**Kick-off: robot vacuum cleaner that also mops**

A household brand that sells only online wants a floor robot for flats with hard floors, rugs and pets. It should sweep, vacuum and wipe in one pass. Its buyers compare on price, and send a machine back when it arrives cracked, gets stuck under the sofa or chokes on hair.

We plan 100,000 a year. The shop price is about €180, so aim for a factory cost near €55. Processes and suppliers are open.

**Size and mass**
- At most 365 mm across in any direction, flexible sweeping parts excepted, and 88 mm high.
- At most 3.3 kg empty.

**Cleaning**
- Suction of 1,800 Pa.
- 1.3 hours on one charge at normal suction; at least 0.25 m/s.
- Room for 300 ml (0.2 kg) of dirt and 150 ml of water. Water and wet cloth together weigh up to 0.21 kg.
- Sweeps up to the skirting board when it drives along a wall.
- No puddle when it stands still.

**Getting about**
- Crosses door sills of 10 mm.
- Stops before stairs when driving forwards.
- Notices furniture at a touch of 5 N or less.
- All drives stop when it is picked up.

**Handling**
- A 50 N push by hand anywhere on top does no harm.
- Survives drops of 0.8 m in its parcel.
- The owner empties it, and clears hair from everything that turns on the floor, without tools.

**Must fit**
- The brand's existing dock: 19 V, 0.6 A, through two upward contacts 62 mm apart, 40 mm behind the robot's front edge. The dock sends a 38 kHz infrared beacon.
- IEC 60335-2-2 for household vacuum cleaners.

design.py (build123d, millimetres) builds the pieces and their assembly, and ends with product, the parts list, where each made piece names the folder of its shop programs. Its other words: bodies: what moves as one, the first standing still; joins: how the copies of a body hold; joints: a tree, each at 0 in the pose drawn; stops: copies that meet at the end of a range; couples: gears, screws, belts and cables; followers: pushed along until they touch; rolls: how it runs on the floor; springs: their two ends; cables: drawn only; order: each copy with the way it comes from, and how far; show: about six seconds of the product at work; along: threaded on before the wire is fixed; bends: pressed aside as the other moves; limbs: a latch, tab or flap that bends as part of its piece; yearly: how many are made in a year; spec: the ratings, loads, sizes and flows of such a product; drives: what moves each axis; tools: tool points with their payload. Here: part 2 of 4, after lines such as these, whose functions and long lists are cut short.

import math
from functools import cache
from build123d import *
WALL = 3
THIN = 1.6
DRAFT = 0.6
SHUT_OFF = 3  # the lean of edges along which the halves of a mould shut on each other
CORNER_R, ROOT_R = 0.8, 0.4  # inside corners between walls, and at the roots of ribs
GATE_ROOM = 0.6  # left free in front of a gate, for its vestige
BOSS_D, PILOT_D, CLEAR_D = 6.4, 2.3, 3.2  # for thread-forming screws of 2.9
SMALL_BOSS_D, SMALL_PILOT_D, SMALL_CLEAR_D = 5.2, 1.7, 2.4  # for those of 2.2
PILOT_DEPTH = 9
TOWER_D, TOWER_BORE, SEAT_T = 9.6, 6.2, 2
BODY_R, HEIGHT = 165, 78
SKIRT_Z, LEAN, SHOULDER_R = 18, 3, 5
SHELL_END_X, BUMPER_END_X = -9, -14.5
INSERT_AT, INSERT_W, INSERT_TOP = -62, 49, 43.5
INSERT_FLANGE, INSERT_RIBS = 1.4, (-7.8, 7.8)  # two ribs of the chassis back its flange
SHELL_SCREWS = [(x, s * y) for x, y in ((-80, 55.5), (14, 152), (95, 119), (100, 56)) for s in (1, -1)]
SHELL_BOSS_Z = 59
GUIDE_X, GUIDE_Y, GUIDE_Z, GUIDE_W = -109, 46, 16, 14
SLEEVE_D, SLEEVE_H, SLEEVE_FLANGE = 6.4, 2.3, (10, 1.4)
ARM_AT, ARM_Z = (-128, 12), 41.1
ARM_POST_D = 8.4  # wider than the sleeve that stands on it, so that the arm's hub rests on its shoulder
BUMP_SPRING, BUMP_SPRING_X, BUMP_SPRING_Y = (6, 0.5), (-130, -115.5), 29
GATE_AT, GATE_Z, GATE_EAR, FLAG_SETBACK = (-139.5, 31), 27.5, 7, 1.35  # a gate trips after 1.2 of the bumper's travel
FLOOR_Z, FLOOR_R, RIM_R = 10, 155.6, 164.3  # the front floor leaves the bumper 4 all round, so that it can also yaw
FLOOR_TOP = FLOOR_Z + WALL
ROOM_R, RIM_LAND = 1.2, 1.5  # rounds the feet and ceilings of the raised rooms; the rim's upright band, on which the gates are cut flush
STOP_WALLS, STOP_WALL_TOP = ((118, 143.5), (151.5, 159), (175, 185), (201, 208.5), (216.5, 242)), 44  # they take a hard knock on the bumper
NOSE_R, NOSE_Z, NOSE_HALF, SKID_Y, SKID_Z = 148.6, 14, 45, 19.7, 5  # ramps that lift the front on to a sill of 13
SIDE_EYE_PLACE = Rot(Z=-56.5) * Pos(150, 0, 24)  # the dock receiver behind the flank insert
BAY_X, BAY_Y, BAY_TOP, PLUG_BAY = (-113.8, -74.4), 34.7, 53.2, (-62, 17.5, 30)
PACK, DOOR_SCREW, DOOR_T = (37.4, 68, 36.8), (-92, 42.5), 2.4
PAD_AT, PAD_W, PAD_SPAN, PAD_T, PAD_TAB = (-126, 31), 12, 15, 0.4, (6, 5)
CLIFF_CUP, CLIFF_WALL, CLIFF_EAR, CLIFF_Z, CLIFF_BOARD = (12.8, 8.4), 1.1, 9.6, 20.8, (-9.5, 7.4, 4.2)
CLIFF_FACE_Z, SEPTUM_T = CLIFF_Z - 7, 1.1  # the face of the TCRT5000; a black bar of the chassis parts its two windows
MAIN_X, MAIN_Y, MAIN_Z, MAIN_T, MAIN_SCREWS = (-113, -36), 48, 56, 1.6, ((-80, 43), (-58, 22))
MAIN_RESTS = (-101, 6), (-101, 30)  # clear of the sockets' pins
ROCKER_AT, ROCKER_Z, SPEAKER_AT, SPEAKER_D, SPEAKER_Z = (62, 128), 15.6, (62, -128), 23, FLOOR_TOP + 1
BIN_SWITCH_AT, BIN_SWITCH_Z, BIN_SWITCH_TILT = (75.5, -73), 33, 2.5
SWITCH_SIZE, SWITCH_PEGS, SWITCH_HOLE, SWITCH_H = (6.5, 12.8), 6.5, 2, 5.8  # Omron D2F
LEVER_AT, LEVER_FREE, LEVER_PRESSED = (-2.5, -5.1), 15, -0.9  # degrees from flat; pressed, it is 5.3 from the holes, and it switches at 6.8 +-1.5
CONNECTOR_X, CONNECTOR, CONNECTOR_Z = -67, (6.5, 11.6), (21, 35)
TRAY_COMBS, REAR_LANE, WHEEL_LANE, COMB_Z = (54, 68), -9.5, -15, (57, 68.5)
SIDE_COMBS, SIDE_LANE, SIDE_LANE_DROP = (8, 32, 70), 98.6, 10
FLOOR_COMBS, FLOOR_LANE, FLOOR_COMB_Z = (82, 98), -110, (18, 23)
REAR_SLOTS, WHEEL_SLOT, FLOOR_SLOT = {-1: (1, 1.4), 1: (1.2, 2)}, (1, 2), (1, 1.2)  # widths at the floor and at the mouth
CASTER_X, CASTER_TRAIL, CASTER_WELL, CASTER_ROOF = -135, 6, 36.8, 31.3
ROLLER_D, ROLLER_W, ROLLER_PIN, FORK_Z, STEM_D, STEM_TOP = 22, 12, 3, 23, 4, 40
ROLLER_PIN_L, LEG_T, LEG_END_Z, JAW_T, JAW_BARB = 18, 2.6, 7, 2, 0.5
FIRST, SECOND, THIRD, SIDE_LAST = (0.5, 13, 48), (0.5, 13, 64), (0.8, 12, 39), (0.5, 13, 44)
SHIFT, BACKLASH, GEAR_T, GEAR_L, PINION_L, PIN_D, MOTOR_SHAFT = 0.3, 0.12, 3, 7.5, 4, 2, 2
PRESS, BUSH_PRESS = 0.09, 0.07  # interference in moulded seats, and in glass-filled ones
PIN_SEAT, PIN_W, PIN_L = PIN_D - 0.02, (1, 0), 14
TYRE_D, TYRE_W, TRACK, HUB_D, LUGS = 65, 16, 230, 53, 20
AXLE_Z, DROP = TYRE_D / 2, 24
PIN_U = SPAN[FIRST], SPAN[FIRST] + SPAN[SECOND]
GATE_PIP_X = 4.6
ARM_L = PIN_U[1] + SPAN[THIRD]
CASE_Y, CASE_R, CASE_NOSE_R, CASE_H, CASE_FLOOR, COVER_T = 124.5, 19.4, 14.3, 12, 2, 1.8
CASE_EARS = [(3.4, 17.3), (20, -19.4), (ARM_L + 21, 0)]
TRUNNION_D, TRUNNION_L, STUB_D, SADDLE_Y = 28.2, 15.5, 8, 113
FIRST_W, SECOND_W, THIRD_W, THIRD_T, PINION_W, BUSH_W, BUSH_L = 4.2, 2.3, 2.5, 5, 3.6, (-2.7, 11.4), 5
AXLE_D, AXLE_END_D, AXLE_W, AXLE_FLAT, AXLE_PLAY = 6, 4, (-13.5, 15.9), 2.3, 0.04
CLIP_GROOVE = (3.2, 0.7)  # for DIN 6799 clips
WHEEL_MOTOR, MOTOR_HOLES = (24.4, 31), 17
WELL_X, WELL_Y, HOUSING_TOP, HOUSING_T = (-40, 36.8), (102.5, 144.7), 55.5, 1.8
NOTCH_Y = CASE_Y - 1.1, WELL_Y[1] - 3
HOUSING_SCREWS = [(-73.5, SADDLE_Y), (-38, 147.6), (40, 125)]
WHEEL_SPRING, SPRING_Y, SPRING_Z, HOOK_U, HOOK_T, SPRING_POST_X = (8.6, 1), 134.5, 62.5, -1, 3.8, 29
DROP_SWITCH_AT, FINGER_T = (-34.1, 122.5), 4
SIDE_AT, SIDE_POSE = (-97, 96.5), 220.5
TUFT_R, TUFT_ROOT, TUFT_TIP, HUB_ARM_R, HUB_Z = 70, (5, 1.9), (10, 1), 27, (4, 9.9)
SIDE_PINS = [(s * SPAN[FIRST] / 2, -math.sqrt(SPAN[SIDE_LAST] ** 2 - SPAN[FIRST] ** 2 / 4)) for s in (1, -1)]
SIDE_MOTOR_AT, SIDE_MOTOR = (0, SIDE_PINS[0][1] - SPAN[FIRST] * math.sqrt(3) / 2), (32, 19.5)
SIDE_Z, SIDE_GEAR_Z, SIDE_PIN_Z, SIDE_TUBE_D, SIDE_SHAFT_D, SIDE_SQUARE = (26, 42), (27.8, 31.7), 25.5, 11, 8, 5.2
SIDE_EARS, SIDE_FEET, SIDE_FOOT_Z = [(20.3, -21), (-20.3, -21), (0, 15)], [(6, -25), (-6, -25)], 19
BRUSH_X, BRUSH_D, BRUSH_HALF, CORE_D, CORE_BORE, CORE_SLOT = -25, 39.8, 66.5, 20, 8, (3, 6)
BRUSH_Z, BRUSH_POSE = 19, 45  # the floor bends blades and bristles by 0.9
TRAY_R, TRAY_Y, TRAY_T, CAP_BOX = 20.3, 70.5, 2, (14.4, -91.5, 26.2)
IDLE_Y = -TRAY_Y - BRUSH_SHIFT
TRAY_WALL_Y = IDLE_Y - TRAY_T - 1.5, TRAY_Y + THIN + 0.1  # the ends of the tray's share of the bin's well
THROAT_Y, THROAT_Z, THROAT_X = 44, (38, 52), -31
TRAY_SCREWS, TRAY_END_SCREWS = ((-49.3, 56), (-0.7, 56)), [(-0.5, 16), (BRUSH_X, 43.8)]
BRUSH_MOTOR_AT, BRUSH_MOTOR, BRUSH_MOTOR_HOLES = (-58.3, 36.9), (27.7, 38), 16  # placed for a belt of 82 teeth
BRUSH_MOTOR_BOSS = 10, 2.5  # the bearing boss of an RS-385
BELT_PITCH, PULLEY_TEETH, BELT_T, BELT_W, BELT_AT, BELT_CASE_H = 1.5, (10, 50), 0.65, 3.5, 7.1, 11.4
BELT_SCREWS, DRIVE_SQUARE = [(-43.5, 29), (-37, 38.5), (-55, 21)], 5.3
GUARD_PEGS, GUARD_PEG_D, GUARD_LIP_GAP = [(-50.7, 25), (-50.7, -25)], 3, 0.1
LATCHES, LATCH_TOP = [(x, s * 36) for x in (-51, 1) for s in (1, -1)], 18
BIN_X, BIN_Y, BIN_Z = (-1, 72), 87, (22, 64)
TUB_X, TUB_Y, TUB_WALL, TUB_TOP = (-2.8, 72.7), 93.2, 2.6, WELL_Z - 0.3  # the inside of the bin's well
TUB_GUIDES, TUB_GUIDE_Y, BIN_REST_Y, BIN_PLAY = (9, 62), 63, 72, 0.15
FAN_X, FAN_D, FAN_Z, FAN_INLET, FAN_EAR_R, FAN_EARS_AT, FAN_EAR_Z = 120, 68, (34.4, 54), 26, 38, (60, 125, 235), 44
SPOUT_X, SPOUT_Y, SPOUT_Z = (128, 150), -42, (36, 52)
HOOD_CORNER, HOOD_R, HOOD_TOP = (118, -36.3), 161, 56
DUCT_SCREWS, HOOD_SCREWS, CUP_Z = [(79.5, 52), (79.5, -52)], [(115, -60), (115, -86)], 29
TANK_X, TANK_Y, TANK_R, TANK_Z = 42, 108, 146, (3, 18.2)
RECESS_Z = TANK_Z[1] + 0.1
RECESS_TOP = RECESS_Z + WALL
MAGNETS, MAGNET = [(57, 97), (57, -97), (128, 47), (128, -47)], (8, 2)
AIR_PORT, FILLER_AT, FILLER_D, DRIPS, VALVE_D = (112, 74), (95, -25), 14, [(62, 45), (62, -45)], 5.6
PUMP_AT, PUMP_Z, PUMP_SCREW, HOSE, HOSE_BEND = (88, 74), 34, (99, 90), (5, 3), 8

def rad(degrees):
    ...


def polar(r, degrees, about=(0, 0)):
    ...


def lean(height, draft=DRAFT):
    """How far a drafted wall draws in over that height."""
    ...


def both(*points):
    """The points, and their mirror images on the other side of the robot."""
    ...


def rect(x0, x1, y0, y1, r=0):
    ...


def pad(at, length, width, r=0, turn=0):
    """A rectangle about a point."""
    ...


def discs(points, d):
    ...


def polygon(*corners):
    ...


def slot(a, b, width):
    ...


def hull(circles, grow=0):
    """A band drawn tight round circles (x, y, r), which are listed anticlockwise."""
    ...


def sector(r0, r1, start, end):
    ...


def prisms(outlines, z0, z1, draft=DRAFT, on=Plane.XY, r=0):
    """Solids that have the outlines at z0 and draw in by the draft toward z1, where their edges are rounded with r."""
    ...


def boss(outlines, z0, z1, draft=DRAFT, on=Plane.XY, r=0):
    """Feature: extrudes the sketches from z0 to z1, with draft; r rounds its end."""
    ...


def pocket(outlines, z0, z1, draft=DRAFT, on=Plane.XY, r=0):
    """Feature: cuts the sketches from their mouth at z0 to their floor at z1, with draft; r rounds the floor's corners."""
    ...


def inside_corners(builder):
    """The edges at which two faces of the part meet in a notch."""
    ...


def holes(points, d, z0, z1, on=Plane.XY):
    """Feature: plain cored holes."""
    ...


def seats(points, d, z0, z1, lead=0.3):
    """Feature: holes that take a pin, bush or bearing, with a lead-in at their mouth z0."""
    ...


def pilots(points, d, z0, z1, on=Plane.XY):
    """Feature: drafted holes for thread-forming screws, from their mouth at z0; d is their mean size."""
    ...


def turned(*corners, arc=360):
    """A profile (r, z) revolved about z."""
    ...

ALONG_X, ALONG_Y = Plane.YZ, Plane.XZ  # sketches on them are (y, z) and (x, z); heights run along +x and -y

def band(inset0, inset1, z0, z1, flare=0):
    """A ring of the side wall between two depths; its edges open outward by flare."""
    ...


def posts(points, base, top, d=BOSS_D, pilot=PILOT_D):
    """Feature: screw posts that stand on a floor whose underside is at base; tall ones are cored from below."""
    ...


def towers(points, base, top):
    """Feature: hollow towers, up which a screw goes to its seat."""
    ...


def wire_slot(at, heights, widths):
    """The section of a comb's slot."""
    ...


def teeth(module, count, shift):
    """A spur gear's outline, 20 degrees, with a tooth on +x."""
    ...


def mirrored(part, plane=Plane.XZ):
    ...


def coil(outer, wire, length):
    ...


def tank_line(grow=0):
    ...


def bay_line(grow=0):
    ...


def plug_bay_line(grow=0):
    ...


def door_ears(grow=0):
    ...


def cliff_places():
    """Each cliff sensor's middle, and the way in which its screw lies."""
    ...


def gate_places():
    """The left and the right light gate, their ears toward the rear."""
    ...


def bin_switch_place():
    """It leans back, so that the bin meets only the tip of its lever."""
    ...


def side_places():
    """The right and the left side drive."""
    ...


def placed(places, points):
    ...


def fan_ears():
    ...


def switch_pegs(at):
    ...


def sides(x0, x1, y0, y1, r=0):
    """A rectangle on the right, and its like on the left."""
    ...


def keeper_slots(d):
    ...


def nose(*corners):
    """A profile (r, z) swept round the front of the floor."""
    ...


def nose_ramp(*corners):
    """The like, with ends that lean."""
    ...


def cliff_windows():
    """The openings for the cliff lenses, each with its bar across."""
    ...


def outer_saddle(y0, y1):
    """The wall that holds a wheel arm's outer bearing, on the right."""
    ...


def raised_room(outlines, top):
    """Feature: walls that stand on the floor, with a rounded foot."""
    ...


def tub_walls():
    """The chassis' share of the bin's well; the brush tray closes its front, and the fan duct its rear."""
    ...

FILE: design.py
def make_chassis():
    (well_x0, well_x1), (well_y0, well_y1) = WELL_X, WELL_Y
    caster, pivot, spigot = [(CASTER_X, 0)], [(-ARM_L, AXLE_Z)], BODY_R - WALL - 0.2
    saddle = outer_saddle(well_y1 - 2.2, well_y1 + 0.2)
    saddles = [saddle, saddle.mirror(Plane.XZ)]
    with BuildPart() as p:
        # Floor, the rear rim that carries the top shell, and a low rib behind the bumper
        with BuildPart() as rim:
            add(turned((157, FLOOR_Z), (160.2, FLOOR_Z), (RIM_R - 0.9, 12.6), (RIM_R - lean(RIM_LAND), SKIRT_Z - RIM_LAND), (RIM_R, SKIRT_Z), (spigot, SKIRT_Z),
                       (spigot - 0.2, SKIRT_Z + 3), (spigot - 1.4, SKIRT_Z + 3), (spigot - 1.6, FLOOR_TOP), (157, FLOOR_TOP)).rotate(Axis.Z, 180))
            fillet(inside_corners(rim).sort_by(Axis.Z)[0], WALL / 2)
            pocket(rect(-200, SHELL_END_X, -200, 200), HEIGHT, 0)
        boss([discs([(0, 0)], 2 * 158) & rect(SHELL_END_X + 1, 200, -200, 200), discs([(0, 0)], 2 * FLOOR_R), *saddles], FLOOR_Z, FLOOR_TOP, 0)
        boss(sector(FLOOR_R - 2, FLOOR_R - 0.4, 93, 267), FLOOR_TOP, FLOOR_TOP + 2.3, 0)
        boss([sector(FLOOR_R - 2, FLOOR_R - 0.4, *span) for span in ((93, 101), (259, 267))], FLOOR_TOP + 2.3, GUIDE_Z - 0.2, 0)  # rails under the bumper's struts
        add(nose((NOSE_R - 1, FLOOR_TOP), (FLOOR_R - 1, FLOOR_TOP), (FLOOR_R - 1, FLOOR_TOP + 2.3), (NOSE_R + 3, FLOOR_TOP + 2.3)))

        # Raised rooms: tank recess, caster well, battery bay, rocker switch
        raised_room(tank_line(1 + WALL), RECESS_TOP)
        raised_room(discs(caster, CASTER_WELL + 4), CASTER_ROOF + 2)
        raised_room(bay_line(2), BAY_TOP)
        raised_room(plug_bay_line(2), PLUG_BAY[2])
        boss(door_ears(1.8), FLOOR_TOP, FLOOR_Z + DOOR_T + 2, 0)
        raised_room(pad(ROCKER_AT, 28, 22, 3), ROCKER_Z + 1.8)

        # Wheel wells with the lower halves of the arms' bearings
        raised_room(sides(well_x0 - 0.2, well_x1 + 0.2, well_y0 - 0.2, well_y1 + 0.2, 2), AXLE_Z)
        raised_room(sides(HOUSING_SCREWS[0][0], well_x0 + 1, SADDLE_Y - 1.6, SADDLE_Y + 1.6), AXLE_Z)
        boss(saddles, FLOOR_TOP, AXLE_Z)
        pocket(sides(well_x0 + HOUSING_T, well_x1 - HOUSING_T, well_y0 + HOUSING_T, well_y1 - HOUSING_T, 1), AXLE_Z, FLOOR_Z)
        pocket(sides(-ARM_L, well_x0 + 5, CASE_Y - 0.5, well_y1 - HOUSING_T), AXLE_Z, FLOOR_Z)
        for s in (1, -1):
            holes(pivot, TRUNNION_D, s * (SADDLE_Y - 3), s * (SADDLE_Y + 3), ALONG_Y)
            holes(pivot, STUB_D + 0.2, s * (well_y1 - 4), s * (well_y1 + 0.6), ALONG_Y)

        # The bin's well with its rests and guides, and the combs for the wires beside it and on the floor
        add(tub_walls())
        boss(sides(6, BIN_X[1] - 3, BIN_REST_Y - 0.8, BIN_REST_Y + 0.8), FLOOR_TOP, BIN_Z[0])
        guide = lean(BIN_Z[1] - FLOOR_TOP) - BIN_PLAY
        guides = [r for x in TUB_GUIDES for r in sides(x - 1.2, x + 1.2, BIN_Y - guide, TUB_Y + 1.5)] + sides(BIN_X[1] - guide, TUB_X[1] + 1.5, TUB_GUIDE_Y - 4.2, TUB_GUIDE_Y - 1.8)
        boss(guides, FLOOR_TOP, TUB_TOP - 4)
        comb_z = [z - SIDE_LANE_DROP for z in COMB_Z]
        boss([r for x in SIDE_COMBS for r in sides(x - 1.2, x + 1.2, TUB_Y + 1, well_y0 - 0.3)], FLOOR_TOP, comb_z[1])
        boss([r for x in SIDE_COMBS[:2] for r in sides(x - 1.2, x + 1.2, SIDE_LANE, well_y0 + 1)], FLOOR_TOP, AXLE_Z)
        for x in SIDE_COMBS:
            pocket([wire_slot(s * SIDE_LANE, comb_z, widths) for s, widths in REAR_SLOTS.items()], x - 2, x + 2, 0, ALONG_X)
        for _, y in both(*[(FLOOR_LANE, y) for y in FLOOR_COMBS]):
            boss(pad((FLOOR_LANE, y), 5, THIN), FLOOR_TOP, FLOOR_COMB_Z[1])
            pocket(wire_slot(FLOOR_LANE, FLOOR_COMB_Z, FLOOR_SLOT), -y - 1, 1 - y, 0, ALONG_Y)

        # Ribs: bumper rails, spring cradles, gate and board rests, floor ribs, stop walls, the insert's backing, guard ledges, hood sill, cradles for pump and bin switch
        boss([r for dy in (-5.2, 5.2) for r in sides(-140, GUIDE_X + 6, GUIDE_Y + dy - 0.7, GUIDE_Y + dy + 0.7)], FLOOR_TOP, GUIDE_Z)
        cradle = BUMP_SPRING_X[1] - 3.4, BAY_X[0] - 1
        boss([r for dy in (-3.9, 3.9) for r in sides(*cradle, BUMP_SPRING_Y + dy - 0.9, BUMP_SPRING_Y + dy + 0.9)], FLOOR_TOP, ARM_Z + 2)
        boss(sides(*cradle, BUMP_SPRING_Y - 0.8, BUMP_SPRING_Y + 0.8), FLOOR_TOP, ARM_Z - BUMP_SPRING[0] / 2)
        boss([pad(at, 1.6, 11) for at in both((GATE_AT[0] + 1.5, GATE_AT[1]))], FLOOR_TOP, GATE_Z)
        boss(pad(*placed([SIDE_EYE_PLACE], [(0, 0)]), 1.6, 7, 0, SIDE_EYE_PLACE.orientation.Z), FLOOR_TOP, SIDE_EYE_PLACE.position.Z)
        boss([pad(at, 6, 1.6) for at in both(*MAIN_RESTS)], BAY_TOP, MAIN_Z)
        boss(sides(BAY_X[1] + 1, TRAY_SCREWS[0][0] - 6, 31, 33) + sides(-73, -71, BAY_Y + 1, SADDLE_Y - 2), FLOOR_TOP, FLOOR_TOP + 8)
        stop_walls = [sector(FLOOR_R - 3.2, FLOOR_R - 0.1, *span) for span in STOP_WALLS]
        boss(stop_walls, FLOOR_TOP, STOP_WALL_TOP)
        with BuildPart():  # their feet are rounded on the inner side only
            raised_room(stop_walls, FLOOR_TOP + 2)
            add(prisms(discs([(0, 0)], 2 * (FLOOR_R - 1)), FLOOR_Z, HEIGHT, 0), mode=Mode.INTERSECT)
        with BuildPart():
            boss([Rot(Z=INSERT_AT + a) * rect(154, BODY_R, -1.1, 1.1) for a in INSERT_RIBS], FLOOR_TOP, INSERT_TOP - 1.5)
            add(band(WALL + INSERT_FLANGE + 0.15, 20, FLOOR_Z, HEIGHT), mode=Mode.INTERSECT)
        boss([Rot(Z=a) * rect(TANK_R + 2, spigot - 1.2, -1, 1) for a in (-8, 8, 24, 40)], FLOOR_TOP, SKIRT_Z + 2)
        boss([pad((x + math.copysign(1.9, x - BRUSH_X), y), 1.6, 12) for x, y in LATCHES], FLOOR_TOP, LATCH_TOP)
        boss(rect(SPOUT_X[0] - 1, 141, HOOD_CORNER[1] - THIN, HOOD_CORNER[1]), RECESS_TOP, SPOUT_Z[0] - 0.2)
        boss([pad((PUMP_AT[0], PUMP_AT[1] + dy), 12, 1.6) for dy in (0, 20)], RECESS_TOP, PUMP_Z - 7)
        switch = BIN_SWITCH_AT[0] + 0.3, BIN_SWITCH_AT[1] + SWITCH_H / 2
        boss(pad(switch, 5.8, SWITCH_H + 3.8), RECESS_TOP, BIN_SWITCH_Z + 4)
        with BuildPart(mode=Mode.SUBTRACT):
            boss(pad(switch, 10, SWITCH_H + 0.2 + 2 * lean(HEIGHT - BIN_SWITCH_Z)), HEIGHT, RECESS_TOP)
            pocket(rect(-20, 20, SWITCH_SIZE[1] / 2, 20), -5, 15, 0, Plane(bin_switch_place()))
        boss(discs([SPEAKER_AT], SPEAKER_D + 3.2), FLOOR_TOP, SPEAKER_Z + 2, 0)
        boss(discs(MAGNETS, MAGNET[0] + 3.4), RECESS_TOP, RECESS_TOP + 0.6, 0)
        boss(discs(caster, STEM_D + 4), CASTER_ROOF + 2, STEM_TOP)
        boss(discs(both(SIDE_AT), SIDE_TUBE_D + 3.4), FLOOR_TOP, FLOOR_TOP + 2.8, 0)

        # The rooms are hollowed from below
        pocket(tank_line(1), FLOOR_Z, RECESS_Z, r=ROOM_R)
        pocket(discs(caster, CASTER_WELL), FLOOR_Z, CASTER_ROOF, r=ROOM_R)
        pocket(bay_line(), FLOOR_Z, BAY_TOP - WALL, r=ROOM_R)
        pocket(plug_bay_line(), FLOOR_Z, PLUG_BAY[2] - 2, r=ROOM_R)
        pocket(door_ears(0.2), FLOOR_Z, FLOOR_Z + DOOR_T, 0)
        pocket(pad(ROCKER_AT, 24, 18, 1.5), FLOOR_Z, ROCKER_Z, r=ROOM_R)
        holes(MAGNETS, MAGNET[0] + 0.1, RECESS_Z, RECESS_Z + MAGNET[1])

        # Screw posts and towers
        towers(SHELL_SCREWS[:6], FLOOR_Z, SHELL_BOSS_Z)
        towers(SHELL_SCREWS[6:], RECESS_Z, SHELL_BOSS_Z)
        towers(placed(side_places(), SIDE_FEET), FLOOR_Z, SIDE_FOOT_Z)
        posts(both(*MAIN_SCREWS), FLOOR_Z, MAIN_Z)
        posts(both(*HOUSING_SCREWS), FLOOR_Z, AXLE_Z)
        posts(both(ARM_AT), CASTER_ROOF, ARM_Z - 1.1, ARM_POST_D)
        posts(fan_ears(), RECESS_Z, FAN_EAR_Z)
        posts(placed(gate_places(), [(-GATE_EAR, 0)]), FLOOR_Z, GATE_Z, SMALL_BOSS_D, SMALL_PILOT_D)
        posts(placed([SIDE_EYE_PLACE], [(-GATE_EAR, 0)]), FLOOR_Z, SIDE_EYE_PLACE.position.Z, SMALL_BOSS_D, SMALL_PILOT_D)
        cliff_screws = placed(cliff_places(), [(CLIFF_EAR, 0)])
        boss([slot(at, (CASTER_X, 0), 2) - discs(caster, CASTER_WELL + 1) for at in cliff_screws[:2]], FLOOR_TOP, CLIFF_Z - 2)
        posts(cliff_screws, FLOOR_Z + 1, CLIFF_Z - 1.2, SMALL_BOSS_D, SMALL_PILOT_D)
        posts([*DUCT_SCREWS, *HOOD_SCREWS, PUMP_SCREW], RECESS_Z, CUP_Z, SMALL_BOSS_D, SMALL_PILOT_D)
        boss(discs(both((GUIDE_X, GUIDE_Y)), BOSS_D), FLOOR_TOP, GUIDE_Z)
        boss(keeper_slots(SLEEVE_FLANGE[0] + 2.8), FLOOR_TOP, GUIDE_Z)
        boss(discs(both(DOOR_SCREW), SMALL_BOSS_D), FLOOR_TOP, FLOOR_Z + 11)
        pilots(both(DOOR_SCREW), SMALL_PILOT_D, FLOOR_Z, FLOOR_Z + 10)

        # The nose's ramp, and a skid on each side of the caster
        add(nose_ramp((NOSE_R, FLOOR_Z), (NOSE_R, 0), (2 * FLOOR_R - NOSE_R, 0), (2 * FLOOR_R - NOSE_R, 2 * NOSE_Z - FLOOR_Z)), mode=Mode.SUBTRACT)
        with BuildPart():
            boss(sides(-160, -110, SKID_Y - 1.2, SKID_Y + 1.2), FLOOR_TOP, 0, 1)
            add(prisms(polygon((-151, FLOOR_TOP), (-139, SKID_Z), (-126, SKID_Z), (-117, FLOOR_Z + 1), (-117, FLOOR_TOP)), -50, 50, 0, ALONG_Y), mode=Mode.INTERSECT)

        # Air port: a nipple for the pump's hose, and a spigot that enters the tank
        boss(discs([AIR_PORT], HOSE[1] + 0.5), RECESS_TOP, RECESS_TOP + 4.5)
        boss(discs([AIR_PORT], HOSE[1] + 0.5), RECESS_Z, RECESS_Z - 4.5)
        holes([AIR_PORT], 1.4, FLOOR_Z, 30)

        # Openings
        openings = [rect(BRUSH_X - TRAY_R, BRUSH_X + TRAY_R, IDLE_Y, TRAY_Y + 1), rect(-50, BRUSH_X + 15.5, TRAY_Y - 0.3, TRAY_Y + BELT_CASE_H + 2)]
        openings += [rect(BRUSH_X - CAP_BOX[0] / 2, BRUSH_X + CAP_BOX[0] / 2, CAP_BOX[1], 0), *[pad(at, 2.2, 8.6) for at in LATCHES]]
        openings += [pad((x, y + dy), PAD_TAB[0] + 0.3, 1.2) for x, y in both(PAD_AT) for dy in (0.4 - PAD_SPAN / 2, PAD_SPAN / 2 - 0.4)]
        openings += [discs(both(*TRAY_SCREWS), SMALL_CLEAR_D), discs(GUARD_PEGS, GUARD_PEG_D + 0.3), discs([SPEAKER_AT, *[polar(6, 60 * k, SPEAKER_AT) for k in range(6)]], 2.5)]
        pocket(openings, FLOOR_Z, FLOOR_TOP, 0)
        add(cliff_windows(), mode=Mode.SUBTRACT)
        holes(both((GUIDE_X, GUIDE_Y)), PILOT_D, FLOOR_Z, GUIDE_Z)
        pocket(keeper_slots(SLEEVE_FLANGE[0]), FLOOR_Z, GUIDE_Z - SLEEVE_H + 0.25)
        pocket(keeper_slots(SLEEVE_D), FLOOR_TOP, GUIDE_Z, 0)
        pocket(discs(both(SIDE_AT), SIDE_TUBE_D + 0.3), FLOOR_TOP + 3, FLOOR_Z)
        seats(caster, STEM_D + 0.2, CASTER_ROOF, STEM_TOP)
        holes([SPEAKER_AT], SPEAKER_D + 0.2, SPEAKER_Z, 20)
        holes([SPEAKER_AT], SPEAKER_D - 3, FLOOR_TOP, SPEAKER_Z)
        pocket(pad(ROCKER_AT, 19.2, 12.9), ROCKER_Z, ROCKER_Z + 2, 0)
        pocket(pad((CONNECTOR_X, 0), CONNECTOR[0] + 0.3, CONNECTOR[1] + 0.3, 1), PLUG_BAY[2] - 2, PLUG_BAY[2], 0)
    return p.part


def make_battery_door():
    with BuildPart() as p:
        boss([bay_line(-0.3), plug_bay_line(-0.3), *door_ears()], 0, DOOR_T, 0)
        holes(both(DOOR_SCREW), SMALL_CLEAR_D, 0, DOOR_T)
    return p.part


def make_battery_connector():
    # The socket snaps into the roof of the plug bay; the pack's plug is drawn as one with it
    half, roof = CONNECTOR[1] / 2, PLUG_BAY[2]
    with BuildPart() as p:
        boss(pad((0, 0), *CONNECTOR, 1), *CONNECTOR_Z, 0)
        boss(pad((0, 0), CONNECTOR[0], CONNECTOR[1] + 3, 1), roof - 3, roof - 2, 0)
        boss([polygon((s * half, roof + 0.05), (s * (half + 0.7), roof + 0.05), (s * half, roof + 4)) for s in (1, -1)], -1.5, 1.5, 0, ALONG_X)
    return p.part


def make_battery():
    """Four 18650 cells, two by two, in a sleeve."""
    with BuildPart() as p:
        boss(pad((0, PACK[2] / 2), PACK[0], PACK[2], 9), -PACK[1] / 2, PACK[1] / 2, 0, ALONG_Y)
    return p.part


def make_battery_pad():
    with BuildPart() as p:
        boss(pad((0, 0), 18, 56, 2), 0, 1.5, 0)
    return p.part


def charging_pad(folded):
    """A plate with two tabs, which stand upright until they are folded over the floor."""
    half, top = PAD_SPAN / 2, WALL + 2 * PAD_T
    with BuildPart() as p:
        with BuildSketch() as s:
            height = top if folded else top + PAD_TAB[1] - 2 * PAD_T + (0.75 * math.pi - 2) * PAD_T
            add(rect(-half, half, 0, top if folded else 20, 2 * PAD_T) & rect(-half, half, 0, height))
            add(rect(PAD_T - half, half - PAD_T, PAD_T, top - PAD_T if folded else 20, PAD_T), mode=Mode.SUBTRACT)
            add(rect(PAD_TAB[1] - half, half - PAD_TAB[1], 1, 20), mode=Mode.SUBTRACT)
        boss(s.sketch, -PAD_TAB[0] / 2, PAD_TAB[0] / 2, 0, ALONG_X)
        boss(pad((0, 0), PAD_W, PAD_SPAN - 3, 1), 0, PAD_T, 0)
    return p.part


def make_charging_pad():
    return charging_pad(folded=True)


def make_cliff_lens():
    """A cup of infrared-passing resin; its rim is z = 0. A slot for the chassis' bar parts its floor into two windows."""
    face = CLIFF_FACE_Z - CLIFF_Z
    with BuildPart() as p:
        boss(pad((0, 0), *CLIFF_CUP, 1.2), 0, face - 1.3)
        boss(slot((0, 0), (CLIFF_EAR, 0), 5.8), -1.2, 0, 0)
        pocket(pad((0, 0), *(size - 2 * CLIFF_WALL for size in CLIFF_CUP), 0.3), 0, face - 0.2)
        pocket(pad((0, 0), SEPTUM_T + 0.3, 20), face - 1.3, face + 0.1, 0)
        holes([(CLIFF_EAR, 0)], SMALL_CLEAR_D, -1.2, 0)
    return p.part


def make_rocker_switch():
    with BuildPart() as p:
        boss(pad((0, 0), 19, 12.7), -11, 0, 0)
        boss(pad((0, 0), 21, 15), 0, 2, 0)
        boss(polygon((-8.3, 2), (8.3, 2), (8.3, 5.1), (-8.3, 3.1)), -5, 5, 0, ALONG_Y)
        boss([polygon((s * 9.4, -1.85), (s * 10.1, -1.85), (s * 9.4, -8)) for s in (1, -1)], -3, 3, 0, ALONG_Y)
        boss([pad((x, 0), 0.8, 4.8) for x in (-3.5, 3.5)], -17.1, -11, 0)
    return p.part


def make_speaker():
    with BuildPart() as p:
        add(turned((0, 1), (9, 0), (SPEAKER_D / 2, 0), (SPEAKER_D / 2, 2.5), (7, 3.5), (7, 5.5), (0, 5.5)))
    return p.part


def make_microswitch():
    """Lies on its side, with its lever toward -x."""
    with BuildPart() as p:
        boss(pad((0, 0), *SWITCH_SIZE), 0, SWITCH_H, 0)
        boss([rect(3, 5.85, y - 0.25, y + 0.25) for y in (-5.1, 0, 5.1)], 2.4, 3.4, 0)
        holes(switch_pegs((0, 0)), SWITCH_HOLE, 0, SWITCH_H)
        pocket(discs([LEVER_AT], 1.08) + rect(-4, LEVER_AT[0], LEVER_AT[1] - 0.45, LEVER_AT[1] + 0.3), 0.98, SWITCH_H - 0.98, 0)
    return p.part


def make_switch_lever():
    """About its pivot, pressed flat."""
    with BuildPart() as p:
        boss(discs([(0, 0)], 1) + rect(-1.25, 0, -0.15, 0.15) + rect(-1.25, -0.95, 0, SWITCH_SIZE[1]), 1, SWITCH_H - 1, 0)
    return p.part


# ---------------------------------------------------------------- Caster
def make_caster_fork():
    """About the swivel axis, at its height over the floor; the roller trails toward +x."""
    x, z, inner, seat = CASTER_TRAIL, ROLLER_D / 2, ROLLER_W / 2 + 0.4, ROLLER_PIN / 2 + 0.05
    pin_end = ROLLER_PIN_L / 2 + 0.2
    with BuildPart() as p:
        boss(discs([(0, 0)], CASTER_WELL - 2.4), FORK_Z, FORK_Z + 2, 0)
        boss(discs([(0, 0)], STEM_D + 4.6), FORK_Z + 2, CASTER_ROOF)
        # Each leg has a seat for the pin, open below and walled at its end
        with BuildPart():
            boss(sides(x - 0.5, x + 7, inner, pin_end + 1.4), FORK_Z, LEG_END_Z)
            pocket(polygon((x + 7, FORK_Z), (x + 3.6, LEG_END_Z), (x + 8, LEG_END_Z)), -20, 20, 0, ALONG_Y)
            pocket(slot((x, z), (x, 0), 2 * seat), -pin_end, pin_end, 0, ALONG_Y)
        # A jaw ahead of it snaps under the pin; a pull takes roller and pin out, to clear them of hair
        back, tip = x - seat - JAW_T, x - seat + JAW_BARB
        jaw = polygon((0, FORK_Z), (0, LEG_END_Z), (x - seat - 0.6, LEG_END_Z), (tip, z - 1.7), (tip, z - 1.2), (x - seat, z - 0.5), (x - seat, FORK_Z))
        with BuildPart():
            boss(sides(back, x, inner, inner + LEG_T), FORK_Z, LEG_END_Z)
            add(prisms(jaw, -20, 20, 0, ALONG_Y), mode=Mode.INTERSECT)
        seats([(0, 0)], STEM_D - 0.08, CASTER_ROOF, FORK_Z + 1)
    return p.part


def make_caster_roller():
    half, r = ROLLER_W / 2, ROLLER_D / 2
    with BuildPart() as p:
        with BuildSketch(Plane.XZ):
            with BuildLine():
                ThreePointArc((r - 1.6, -half), (r, 0), (r - 1.6, half))
                Polyline((r - 1.6, half), (0, half), (0, -half), (r - 1.6, -half))
            make_face()
        revolve(axis=Axis.Z)
        for s in (1, -1):
            add(turned((3.2, s * half), (3.4, s * 0.8), (r - 3, s * 0.8), (r - 2.8, s * half)), mode=Mode.SUBTRACT)
        holes([(0, 0)], ROLLER_PIN + 0.2, -half, half)
    return p.part


def make_caster_stem():
    """Knurled at its foot; the groove takes a DIN 6799 clip."""
    r, groove, neck, width = STEM_D / 2, STEM_TOP + 0.2 - FORK_Z - 1, CLIP_GROOVE[0] / 2, CLIP_GROOVE[1]
    with BuildPart() as p:
        add(turned((0, 0), (r, 0), (r, groove), (neck, groove), (neck, groove + width), (r, groove + width), (r, groove + 2.2), (0, groove + 2.2)))
        chamfer([p.edges().filter_by(GeomType.CIRCLE).sort_by(Axis.Z)[k] for k in (0, -1)], 0.3)
    return p.part


# ---------------------------------------------------------------- Gears and motors
def make_pinion():
    """Pressed on the knurled end of a motor's shaft."""
    with BuildPart() as p:
        extrude(teeth(*FIRST[:2], SHIFT), PINION_L)
        holes([(0, 0)], MOTOR_SHAFT - PRESS, 0, PINION_L)
    return p.part


def make_first_gear():
    """Its wheel on z = 0; used in the wheel arms, and twice in each side drive."""
    with BuildPart() as p:
        extrude(teeth(FIRST[0], FIRST[2], -SHIFT), GEAR_T)
        extrude(Pos(Z=GEAR_T) * teeth(*SECOND[:2], SHIFT), GEAR_L - GEAR_T)
        pocket(discs([(0, 0)], 18.6) - discs([(0, 0)], 5.4), 0, GEAR_T - THIN, 0)
        seats([(0, 0)], PIN_D + 0.1, 0, GEAR_L)
    return p.part


def make_second_gear():
    """Its pinion on z = 0."""
    wheel_z = FIRST_W + GEAR_T + 1 - SECOND_W
    with BuildPart() as p:
        extrude(teeth(*THIRD[:2], SHIFT), wheel_z)
        extrude(Pos(Z=wheel_z) * teeth(SECOND[0], SECOND[2], -SHIFT), GEAR_T)
        pocket(discs([(0, 0)], 26.6), wheel_z + GEAR_T, wheel_z + THIN, 0)
        # The hub, and beside it the pip on which the gear is gated
        boss([discs([(0, 0)], 5.4), discs([(GATE_PIP_X, 0)], 1.6)], wheel_z + THIN, wheel_z + GEAR_T, 0)
        seats([(0, 0)], PIN_D + 0.1, 0, CASE_H)
    return p.part


def d_bore(grow):
    return discs([(0, 0)], AXLE_D - AXLE_PLAY + 2 * grow) & rect(-5, 5, -5, AXLE_FLAT + grow)


def make_output_gear():
    with BuildPart() as p:
        extrude(teeth(THIRD[0], THIRD[2], -SHIFT), THIRD_T)
        pocket(discs([(0, 0)], 24) - discs([(0, 0)], 10.4), THIRD_T, THIRD_T - 3, 0)
        pocket(d_bore(-0.04), 0, THIRD_T, 0)
    return p.part


def motor_can(d, length, holes_apart, thread, shaft, bearing=(6.2, 1.4)):
    """A brushed motor: its face on z = 0, two tapped holes on y, the can toward -z."""
    with BuildPart() as p:
        boss(discs([(0, 0)], d), 0, -length, 0)
        fillet(p.edges().filter_by(GeomType.CIRCLE), 0.8)
        boss(discs([(0, 0)], bearing[0]), -length - 1.2, bearing[1], 0)
        boss([pad((s * (d / 2 - 3.5), 0), 0.5, 2) for s in (1, -1)], -length, -length - 2.5, 0)
        holes(both((0, holes_apart / 2)), thread, 0, -4)
        holes([(0, 0)], d - 7, -5, 3 - length)
        holes([(0, 0)], shaft + 0.04, -length - 2, bearing[1])
    return p.part


def armature(d, length, shaft, reach, tail=1):
    with BuildPart() as p:
        boss(discs([(0, 0)], shaft), -length - tail, reach, 0)
        boss(discs([(0, 0)], d - 7.8), -5.2, 3.2 - length, 0)
    return p.part


def make_wheel_motor():
    with BuildPart() as p:
        add(motor_can(*WHEEL_MOTOR, MOTOR_HOLES, 3, MOTOR_SHAFT))
        # Encoder board with two Hall sensors and its socket
        back = -WHEEL_MOTOR[1] - 2
        boss([discs([(0, 0)], 23), rect(-7, 7, 0, 16)], back, back - 1.2, 0)
        boss([rect(-6.5, 6.5, 11.5, 16), *[pad(polar(8.6, a), 2, 3, 0, a) for a in (225, 315)]], back - 1.2, back - 4.4, 0)
        holes([(0, 0)], 4, back, back - 1.2)
    return p.part


def make_wheel_rotor():
    with BuildPart() as p:
        add(armature(*WHEEL_MOTOR, MOTOR_SHAFT, PINION_W + PINION_L, 6.2))
        boss(discs([(0, 0)], 14), -WHEEL_MOTOR[1] - 3.8, -WHEEL_MOTOR[1] - 6, 0)
    return p.part


def make_side_motor():
    return motor_can(*SIDE_MOTOR, MOTOR_HOLES, 2.5, MOTOR_SHAFT)


def make_side_rotor():
    return armature(*SIDE_MOTOR, MOTOR_SHAFT, PINION_W + PINION_L + 0.2)


def make_brush_motor():
    return motor_can(*BRUSH_MOTOR, BRUSH_MOTOR_HOLES, 2.5, 2.3, BRUSH_MOTOR_BOSS)


def make_brush_rotor():
    return armature(*BRUSH_MOTOR, 2.3, BELT_CASE_H - 0.5)


# ---------------------------------------------------------------- Wheel modules
def case_line(grow=0):
    return hull([(0, 0, CASE_NOSE_R), (PIN_U[1], 0, CASE_R), (ARM_L, 0, CASE_R), (PIN_U[1], 0, CASE_R)], grow)


def stop_finger():
    """The finger whose back meets the housing's top edge at full drop, and trips the switch."""
    edge = WELL_X[0] + lean(HOUSING_TOP - AXLE_Z) + ARM_L, HOUSING_TOP - AXLE_Z
    back = edge[0] * math.cos(rad(DROP)) - edge[1] * math.sin(rad(DROP))
    return polygon((HOOK_U + 0.8, CASE_NOSE_R - 0.5), (back, CASE_NOSE_R), (back, 32), (back - 3, 32), (HOOK_U + 0.8, 24))

def make_left_gear_case():
    axle, pins = [(ARM_L, 0)], [(u, 0) for u in PIN_U]
    hook_v = SPRING_Z - AXLE_Z
    with BuildPart() as p:
        boss([case_line(), discs(CASE_EARS, SMALL_BOSS_D)], CASE_H, 0)
        pocket(case_line(-THIN), CASE_H, CASE_FLOOR, r=CORNER_R)
        # The motor's sleeve is the arm's inner trunnion; its root is rounded where the floor stands out from it
        with BuildPart() as sleeve:
            boss(discs([(0, 0)], TRUNNION_D + 4), 0, 1, 0)
            boss(discs([(0, 0)], TRUNNION_D), 0, -TRUNNION_L, 0.7)
            fillet(inside_corners(sleeve), CORNER_R)
            add(prisms(case_line(-lean(CASE_H)), 0, -TRUNNION_L, 0.7), mode=Mode.INTERSECT)
        pocket(discs([(0, 0)], WHEEL_MOTOR[0] + 0.6), -TRUNNION_L, 0, 0.7, r=CORNER_R)
        boss(discs(axle, AXLE_D + 7), 0, BUSH_W[0] + 0.2, 0)
        boss(discs(pins[1:], 5), 0, -1, 0)
        boss(discs(pins[:1], 5), CASE_FLOOR, FIRST_W - 0.15, 0)
        boss(discs(pins[1:], 5), CASE_FLOOR, SECOND_W - 0.1, 0)
        # Spring hook and stop finger
        boss(polygon((-8, 11), (-1.5, 13.6), (HOOK_U, 20), (HOOK_U, hook_v + 3.5), (HOOK_U - 5.5, hook_v + 3.5), (HOOK_U - 5.5, hook_v + 2), (HOOK_U - HOOK_T, hook_v + 0.8)), CASE_H, CASE_H - 3.8)
        boss(stop_finger(), FINGER_T, 0)
        holes([(0, 0)], 6.4, 0, CASE_FLOOR)
        holes(both((0, MOTOR_HOLES / 2)), CLEAR_D, 0, CASE_FLOOR)
        seats(axle, AXLE_D + 3 - BUSH_PRESS, CASE_FLOOR, -5)
        seats(pins[:1], PIN_SEAT, FIRST_W - 0.15, PIN_W[0])
        seats(pins[1:], PIN_SEAT, SECOND_W - 0.1, PIN_W[1])
        pilots(CASE_EARS, SMALL_PILOT_D, CASE_H, CASE_H - PILOT_DEPTH)
    return p.part


def make_right_gear_case():
    return mirrored(make_left_gear_case(), Plane.XY)


def make_left_gear_cover():
    axle, pins, top = [(ARM_L, 0)], [(u, 0) for u in PIN_U], CASE_H + COVER_T
    shoulder = WELL_Y[1] - 2.3 - CASE_Y
    with BuildPart() as p:
        boss([case_line(), discs(CASE_EARS, SMALL_BOSS_D)], CASE_H, top, 0)
        boss(case_line(-THIN - 0.15) - case_line(-THIN - 1.1), CASE_H, CASE_H - 1, 0)
        # The second gear's hub runs on a collar, which keeps its gate clear of the cover
        boss(discs(pins[1:], 5), CASE_H, CASE_H - GATE_ROOM, 0)
        for at, start in zip(pins, PIN_W):
            boss(discs([at], 5), top, start + PIN_L + 1.2, 0)
        boss(discs(axle, AXLE_END_D + 7), top, BUSH_W[1] + BUSH_L + 1)
        boss(discs([(0, 0)], STUB_D + 2.4), top, shoulder)
        boss(discs([(0, 0)], STUB_D), shoulder, shoulder + 2.8, 0)
        pocket(discs([(0, 0)], STUB_D - 3), CASE_H, shoulder + 1.2)
        for at, start, mouth in zip(pins, PIN_W, (CASE_H, CASE_H - GATE_ROOM)):
            seats([at], PIN_D + 0.05, mouth, start + PIN_L + 0.1)
        seats(axle, AXLE_END_D + 3 - BUSH_PRESS, CASE_H, BUSH_W[1] + BUSH_L)
        holes(CASE_EARS, SMALL_CLEAR_D, CASE_H, top)
    return p.part


def make_right_gear_cover():
    return mirrored(make_left_gear_cover(), Plane.XY)


def bush(bore):
    with BuildPart() as p:
        boss(discs([(0, 0)], bore + 3), 0, BUSH_L, 0)
        holes([(0, 0)], bore, 0, BUSH_L)
        chamfer(p.edges().filter_by(GeomType.CIRCLE), 0.2)
    return p.part


def make_inner_bush():
    return bush(AXLE_D)


def make_outer_bush():
    return bush(AXLE_END_D)


def axle_flats():
    """From and to along the axle: the flat for the wheel, and that for the gear."""
    return (AXLE_W[0], BUSH_W[0] - 0.3), (THIRD_W, THIRD_W + THIRD_T)


def make_axle():
    r, end_r, step = (AXLE_D - AXLE_PLAY) / 2, (AXLE_END_D - AXLE_PLAY) / 2, THIRD_W + THIRD_T
    with BuildPart() as p:
        add(turned((0, AXLE_W[0]), (r - 0.3, AXLE_W[0]), (r, AXLE_W[0] + 0.3), (r, step - 0.3), (r - 0.3, step), (end_r, step), (end_r, AXLE_W[1] - 0.3), (end_r - 0.3, AXLE_W[1]), (0, AXLE_W[1])))
        pocket(discs([(0, 0)], AXLE_D) - discs([(0, 0)], CLIP_GROOVE[0]), step, step + CLIP_GROOVE[1], 0)
        for z0, z1 in axle_flats():
            pocket(rect(-5, 5, AXLE_FLAT, 5), z0, z1, 0)
        add(turned((0, AXLE_W[0]), (1.5, AXLE_W[0]), (1.5, AXLE_W[0] + 7.5), (1.25, AXLE_W[0] + 7.5), (1.25, AXLE_W[0] + 9), (0, AXLE_W[0] + 9.75)), mode=Mode.SUBTRACT)
    return p.part


def make_wheel_hub():
    """Its middle on z = 0, the axle toward +z."""
    half, mid = TYRE_W / 2, TRACK / 2 - CASE_Y
    end, face = AXLE_W[0] - mid, BUSH_W[0] - 0.3 - mid
    with BuildPart() as p:
        for s in (1, -1):
            boss(discs([(0, 0)], HUB_D), 0, s * half)
            pocket(discs([(0, 0)], HUB_D - 3.6), s * half, s * THIN / 2, r=CORNER_R)
            boss([pad((0, 0), HUB_D - 2, 1.2, 0, 60 * k) for k in range(3)], 0, s * 4.5)
        boss(discs([(0, 0)], AXLE_D + 4.4), 0, face)
        boss(discs([(0, 0)], AXLE_D + 4.4), 0, end - THIN)
        pocket(d_bore(0.02 + lean(face - end)), face, end)
        holes([(0, 0)], CLEAR_D, end - THIN, end)
    return p.part


def make_tyre():
    """Two rows of lugs, staggered."""
    half, pitch = TYRE_W / 2, 360 / LUGS
    with BuildPart() as p:
        add(turned((HUB_D / 2, 0), (HUB_D / 2 - lean(half), half), (TYRE_D / 2 - 0.8, half), (TYRE_D / 2, half - 1.5), (TYRE_D / 2, 1.5 - half), (TYRE_D / 2 - 0.8, -half), (HUB_D / 2 - lean(half), -half)))
        for s in (1, -1):
            grooves = [pad(polar(TYRE_D / 2, a), 3.6, 3.4, 0, a) for a in (pitch * (k + s / 4) for k in range(LUGS))]
            pocket(grooves, s * half, s * 0.6, 1)
    return p.part


def arm_notch():
    """Where the arm passes through the housing's front wall; its inboard edge leaves the top of the gear case 0.2."""
    top = HOUSING_TOP - HOUSING_T
    return prisms(rect(WELL_X[0] - lean(top - AXLE_Z, SHUT_OFF), WELL_X[0] + 5, *NOTCH_Y), AXLE_Z, top, SHUT_OFF)[0]


def wheel_hood(t=0):
    """The room over the tyre, or with t the outside of its wall."""
    with BuildPart() as p:
        boss(rect(-30, 30, WELL_Y[0] + HOUSING_T - t, CASE_Y + 0.3 + t), AXLE_Z, HEIGHT)
        add(prisms(discs([(0, AXLE_Z)], TYRE_D + 3 + 2 * t), -200, 0, 0, ALONG_Y), mode=Mode.INTERSECT)
        arcs = p.edges().filter_by(GeomType.ELLIPSE)
        fillet(arcs.group_by(Axis.Y)[-1] if t else arcs, CORNER_R + t)
    return p.part


def make_right_wheel_housing():
    (x0, x1), (y0, y1), t = WELL_X, WELL_Y, HOUSING_T
    pivot, ear_top = [(-ARM_L, AXLE_Z)], AXLE_Z + SEAT_T
    with BuildPart() as p:
        boss(rect(x0, x1, y0, y1, 2), AXLE_Z, HOUSING_TOP)
        add(wheel_hood(t))
        fillet(inside_corners(p), CORNER_R)
        # Upper halves of the arm's bearings, and three ears
        with BuildPart():
            boss(rect(-ARM_L - CASE_NOSE_R - 1.6, x0 + 1, SADDLE_Y - 1.5, SADDLE_Y + 1.5), AXLE_Z, AXLE_Z + CASE_NOSE_R + 3.5)
            boss(outer_saddle(y1 - 2, y1), AXLE_Z, AXLE_Z + 7.5)
            boss([discs(HOUSING_SCREWS, BOSS_D + 1), pad((HOUSING_SCREWS[2][0] - 2, HOUSING_SCREWS[2][1]), 4, BOSS_D + 1)], AXLE_Z, ear_top, 0)
            holes(pivot, TRUNNION_D, -SADDLE_Y - 3, 3 - SADDLE_Y, ALONG_Y)
            holes(pivot, STUB_D + 0.2, -y1 - 0.6, 4 - y1, ALONG_Y)
        pocket(rect(x0 + t, x1 - t, y0 + t, y1 - t, 1.2), AXLE_Z, HOUSING_TOP - t, r=CORNER_R)
        add(wheel_hood(), mode=Mode.SUBTRACT)
        add(arm_notch(), mode=Mode.SUBTRACT)
        holes(HOUSING_SCREWS, CLEAR_D, AXLE_Z, ear_top)
        # The ribs on which the arm carries the robot, the spring's post and the switch's pegs
        boss([pad((x, (CASE_Y + y1) / 2 + 0.6), THIN, y1 - CASE_Y - 4) for x in (-10, 0)], HOUSING_TOP - t, AXLE_Z + CASE_R, 0)
        for z in (SPRING_Z - SLEEVE_H / 2, HOUSING_TOP - 4):
            boss(discs([(SPRING_POST_X, SPRING_Y)], BOSS_D), HOUSING_TOP - 1, z)
        holes([(SPRING_POST_X, SPRING_Y)], PILOT_D, AXLE_Z, HEIGHT)
        boss(discs(switch_pegs(DROP_SWITCH_AT), SWITCH_HOLE - 0.1), HOUSING_TOP, HOUSING_TOP + 3, 0)
    return p.part


def make_left_wheel_housing():
    return mirrored(make_right_wheel_housing())


def wheel_spring_ends():
    """Where its hooks bear: in the notch on the front of the arm's post, and behind the sleeve."""
    return HOOK_U - HOOK_T - ARM_L, SPRING_POST_X + SLEEVE_D / 2


def make_wheel_spring():
    start, end = wheel_spring_ends()
    return coil(*WHEEL_SPRING, end - start)


# ---------------------------------------------------------------- Side brushes
def side_line(grow=0):
    return hull([(0, 0, 13.6), (*SIDE_PINS[1], 14.6), (*SIDE_MOTOR_AT, 13.2), (*SIDE_PINS[0], 14.6)], grow)


def make_side_case():
    # A pan for the gears, with the output's bearing tube below it
    floor = SIDE_Z[0] + THIN
    with BuildPart() as p:
        boss(side_line(), SIDE_Z[1], SIDE_Z[0])
        boss(discs(SIDE_EARS, SMALL_BOSS_D), SIDE_Z[1], SIDE_Z[1] - 10)
        pocket(side_line(-1.5), SIDE_Z[1], floor, r=CORNER_R)
        boss(discs([(0, 0)], SIDE_TUBE_D + 0.3), SIDE_Z[0], HUB_Z[1] + 0.3)
        boss(discs(SIDE_FEET, BOSS_D), SIDE_Z[0], SIDE_FOOT_Z)
        boss(discs(SIDE_PINS, 4.8), SIDE_Z[0], SIDE_PIN_Z - 1, 0)
        boss(discs(SIDE_PINS[1:], 4.8), floor, SIDE_GEAR_Z[1] - 0.1)
        pocket(discs([(0, 0)], SIDE_SHAFT_D + 0.2), floor, HUB_Z[1], 0.5)
        for at, top in zip(SIDE_PINS, (floor, SIDE_GEAR_Z[1] - 0.1)):
            seats([at], PIN_SEAT, top, SIDE_PIN_Z)
        pilots(SIDE_FEET, PILOT_D, SIDE_FOOT_Z, floor)
        pilots(SIDE_EARS, SMALL_PILOT_D, SIDE_Z[1], SIDE_Z[1] - PILOT_DEPTH)
    return p.part


def make_side_cover():
    # It carries the motor and steadies the gear pins
    under, top = SIDE_Z[1], SIDE_Z[1] + THIN
    with BuildPart() as p:
        boss([side_line(), discs(SIDE_EARS, SMALL_BOSS_D), discs([SIDE_MOTOR_AT], SIDE_MOTOR[0] + 4.2)], under, top, 0)
        boss(discs([SIDE_MOTOR_AT], SIDE_MOTOR[0] + 3.2), top, top + 6, 1.5)
        fillet(inside_corners(p).filter_by(GeomType.CIRCLE), ROOT_R)
        pocket(discs([SIDE_MOTOR_AT], SIDE_MOTOR[0] + 0.6), top + 6, top, 1.5, r=CORNER_R)
        for at, z in zip(SIDE_PINS, SIDE_GEAR_Z):
            boss(discs([at], 4.8), under, z + GEAR_L + 0.2)
            seats([at], PIN_D + 0.05, z + GEAR_L + 0.2, under)
        # A curved rib, clear of the gear wheels, backs the side gear's web when the hub is pushed on
        boss(sector(4, 5.5, 30, 150), under, SIDE_GEAR_Z[0] + THIN + 0.2)
        holes([SIDE_MOTOR_AT], 6.4, under, top)
        holes([polar(MOTOR_HOLES / 2, a, SIDE_MOTOR_AT) for a in (0, 180)], 2.7, under, top)
        holes(SIDE_EARS, SMALL_CLEAR_D, under, top)
    return p.part


def make_side_gear():
    # The output gear with its shaft and square, whose split end snaps into the hub
    z, slot_top = SIDE_GEAR_Z[0], 14.6
    hub, tip, half = HUB_Z[0], HUB_Z[0] - 1.8, SIDE_SQUARE / 2
    barbs = [(half - 0.3, hub + 0.25), (half + 0.4, hub - 0.45), (half + 0.4, hub - 0.75), (half - 0.3, tip)]
    with BuildPart() as p:
        extrude(Pos(Z=z) * teeth(SIDE_LAST[0], SIDE_LAST[2], -SHIFT), GEAR_T)
        pocket(discs([(0, 0)], 16.6), z + GEAR_T, z + THIN, 0)
        boss(discs([(0, 0)], SIDE_SHAFT_D), z, HUB_Z[1], 0.5)
        boss(pad((0, 0), SIDE_SQUARE, SIDE_SQUARE, 0.5), HUB_Z[1], tip)
        boss(polygon(*barbs, *[(-x, up) for x, up in barbs[::-1]]), -2, 2, 0, ALONG_Y)
        pocket(discs([(0, 0)], SIDE_SHAFT_D - 3.4), z + THIN, slot_top + 1.2)
        pocket(rect(-1.1, 1.1, -5, 5), tip, slot_top)
    return p.part


def make_side_hub():
    z0, z1 = HUB_Z
    arms = [120 * k for k in range(3)]
    with BuildPart() as p:
        boss(discs([(0, 0)], 20), z0, z0 + 2.4, 0)
        boss(discs([(0, 0)], 20), z0 + 2.4, z1 - 0.8, 20)
        boss([Rot(Z=a) * rect(8, HUB_ARM_R, -3.8, 3.8, 1) for a in arms], z0, z0 + TUFT_ROOT[1] + 2, 1)
        pocket(discs([(0, 0)], 15), z1, z0 + THIN)
        boss(discs([(0, 0)], 10), z0 + THIN, z1)
        pocket(pad((0, 0), SIDE_SQUARE + 0.15, SIDE_SQUARE + 0.15), z1, z0)
        pocket([Rot(Z=a) * rect(11, HUB_ARM_R + 1, -TUFT_ROOT[0] / 2 - 0.05, TUFT_ROOT[0] / 2 + 0.05) for a in arms], z0, z0 + TUFT_ROOT[1], 0)
    return p.part


def make_tuft():
    # A bundle of nylon bristles that fans out and is bent by the floor, drawn as one blade
    z = HUB_Z[0] + TUFT_ROOT[1] / 2
    with BuildPart() as p:
        for r, height, size in ((11.2, z, TUFT_ROOT), (HUB_ARM_R, z, TUFT_ROOT), (TUFT_R, TUFT_TIP[1] / 2 + 0.1, TUFT_TIP)):
            with BuildSketch(Plane.YZ.offset(r)):
                with Locations((0, height)):
                    Rectangle(*size)
        loft(ruled=True)
    return p.part


# ---------------------------------------------------------------- Centre brush
def tray_room(grow=0):
    """The tray's inside: the arch over the brush, the chimney to the bin, and the box for the end cap."""
    r, blend = TRAY_R + grow, CORNER_R + grow
    slope = polygon((THROAT_X - grow, 0), (10, 0), (10, THROAT_Z[1] + 2 + grow), (-14 - grow / 2, THROAT_Z[1] + 2 + grow), (THROAT_X - grow, BRUSH_Z + TRAY_R - 1.5 + grow / 2))
    with BuildSketch() as arch:
        with BuildLine():
            crown = CenterArc((BRUSH_X, BRUSH_Z), r - lean(BRUSH_Z - FLOOR_TOP), DRAFT, 180 - 2 * DRAFT)
            Polyline(crown @ 1, (BRUSH_X - r, FLOOR_TOP), (BRUSH_X + r, FLOOR_TOP), crown @ 0)
        make_face()
    with BuildPart() as p:
        boss(rect(-100, 100, IDLE_Y - grow, TRAY_Y + 10), FLOOR_TOP, HEIGHT)
        add(prisms(arch.sketch, -100, 100, 0, ALONG_Y), mode=Mode.INTERSECT)
        fillet(p.faces().sort_by(Axis.Y)[0].edges().sort_by(Axis.Z)[1:], blend)
        with BuildPart() as chimney:
            boss(rect(THROAT_X - grow - 1, BRUSH_X + TRAY_R + grow / 2, -THROAT_Y - 3 - grow, THROAT_Y + 3 + grow), FLOOR_TOP, HEIGHT)
            add(prisms(slope, -100, 100, 0, ALONG_Y), mode=Mode.INTERSECT)
            edges = chimney.edges() - chimney.faces().sort_by(Axis.Z)[0].edges()
            fillet(edges - chimney.faces().sort_by(Axis.X)[-1].edges() if grow else edges, blend)
        boss(rect(BRUSH_X - CAP_BOX[0] / 2 - grow, BRUSH_X + CAP_BOX[0] / 2 + grow, CAP_BOX[1] - grow, 0, blend + 0.3), FLOOR_TOP, CAP_BOX[2] + grow, r=blend)
    return p.part


def throat_line(grow=0):
    return rect(-THROAT_Y - grow, THROAT_Y + grow, THROAT_Z[0] - grow, THROAT_Z[1] + grow, 2 + grow)


def make_brush_tray():
    back = BRUSH_X + TRAY_R + TRAY_T
    combs = [(s * y, widths) for s, widths in REAR_SLOTS.items() for y in TRAY_COMBS]
    with BuildPart() as p:
        add(tray_room(TRAY_T))
        # The front wall of the bin's well, and the combs that brace it
        boss(rect(back - TUB_WALL, back, TRAY_WALL_Y[0], TRAY_Y + 10), FLOOR_TOP, TUB_TOP)
        fillet(inside_corners(p), CORNER_R)
        boss([rect(WHEEL_LANE - 3.5, back - 1.5, y - 1.1, y + 1.1) for y, _ in combs], BRUSH_Z + 5, COMB_Z[1])
        fillet(inside_corners(p), ROOT_R)
        for y, widths in combs:
            pocket([wire_slot(REAR_LANE, COMB_Z, widths), wire_slot(WHEEL_LANE, COMB_Z, WHEEL_SLOT)], -y - 2, 2 - y, 0, ALONG_Y)
        boss(discs(both(*TRAY_SCREWS), SMALL_BOSS_D), FLOOR_TOP, FLOOR_TOP + 8)
        for x, z in TRAY_END_SCREWS:
            boss(rect(x - 2.5, x + 2.5, TRAY_Y - 10.5, TRAY_Y + 2), FLOOR_TOP, z + 2.5)
        pocket(rect(-100, 100, TRAY_Y, 100), 0, HEIGHT, 0)
        # The wall runs on over the belt case's end plate, and has two guides for the bin
        with BuildPart():
            boss(rect(back - TUB_WALL, back, TRAY_Y - 1, TRAY_WALL_Y[1]), FLOOR_TOP, TUB_TOP)
            pocket(rect(-100, 100, TRAY_Y, 100), 0, BRUSH_Z + 11, 0)
        boss(sides(back - 1, BIN_X[0] + lean(BIN_Z[1] - FLOOR_TOP) - BIN_PLAY, TUB_GUIDE_Y - 1.2, TUB_GUIDE_Y + 1.2), FLOOR_TOP, TUB_TOP - 4)
        add(tray_room(), mode=Mode.SUBTRACT)
        pocket(throat_line(), BRUSH_X + TRAY_R - 1.5, 5, 0, ALONG_X)
        pilots(both(*TRAY_SCREWS), SMALL_PILOT_D, FLOOR_TOP, FLOOR_TOP + 8)
        pilots(TRAY_END_SCREWS, SMALL_PILOT_D, -TRAY_Y, PILOT_DEPTH - TRAY_Y, ALONG_Y)
    return p.part


def belt_frame(points):
    """Places (x, z) of the robot as the belt case has them: about the brush's axis, y downward, z outward."""
    return [(x - BRUSH_X, BRUSH_Z - z) for x, z in points]


def belt_line(grow=0):
    motor, (_, upper, lower) = belt_frame([BRUSH_MOTOR_AT])[0], belt_frame(BELT_SCREWS)
    return hull([(0, 0, 14.8), (*lower, 4), (*motor, 13), (*upper, 4)], grow)


def make_belt_case():
    motor, screws, t = belt_frame([BRUSH_MOTOR_AT])[0], belt_frame(BELT_SCREWS), THIN
    with BuildPart() as p:
        end_wall = discs([(0, 0)], 2 * (TRAY_R + TRAY_T)) & rect(-30, 30, -30, BRUSH_Z - FLOOR_TOP)
        boss([end_wall, belt_line(), discs(belt_frame(TRAY_END_SCREWS), 6)], 0, t, 0)
        boss(belt_line(), t, BELT_CASE_H, 1.2)
        pocket(belt_line(-1.4), BELT_CASE_H, t, 1.2, r=CORNER_R)
        boss(discs([(0, 0)], 22.4), t, t + 4.6, 2)
        across = math.degrees(math.atan2(motor[1], motor[0]))
        ties = [slot(at, polar(6, across + turn, at), SMALL_BOSS_D) & belt_line(-0.7) for at, turn in zip(screws[1:], (90, -90))]
        boss([discs(screws[:1], SMALL_BOSS_D), *ties], t, BELT_CASE_H)
        # Seat of a 6800 bearing, with its lead-in
        seat = (19 - PRESS) / 2
        add(turned((0, t), (seat, t), (seat, t + 2.9), (9.8, t + 4.6), (0, t + 4.6)), mode=Mode.SUBTRACT)
        holes([(0, 0)], 16.4, 0, t)
        # The motor slides 0.4 each way in its slots, to set the belt
        slides = [(motor, BRUSH_MOTOR_BOSS[0] + 0.2), *[(polar(BRUSH_MOTOR_HOLES / 2, a, motor), 2.7) for a in (120, 300)]]
        pocket([slot(polar(0.4, across, at), polar(-0.4, across, at), d) for at, d in slides], 0, t, 0)
        holes(belt_frame(TRAY_END_SCREWS), SMALL_CLEAR_D, 0, t)
        pilots(screws, SMALL_PILOT_D, BELT_CASE_H, BELT_CASE_H - PILOT_DEPTH)
    return p.part


def make_belt_cover():
    with BuildPart() as p:
        boss(belt_line(-0.1), 0, THIN, 0)
        boss(discs([(0, 0)], 12) - discs([(0, 0)], 10), 0, -0.3, 0)
        holes(belt_frame(BELT_SCREWS), SMALL_CLEAR_D, 0, THIN)
    return p.part
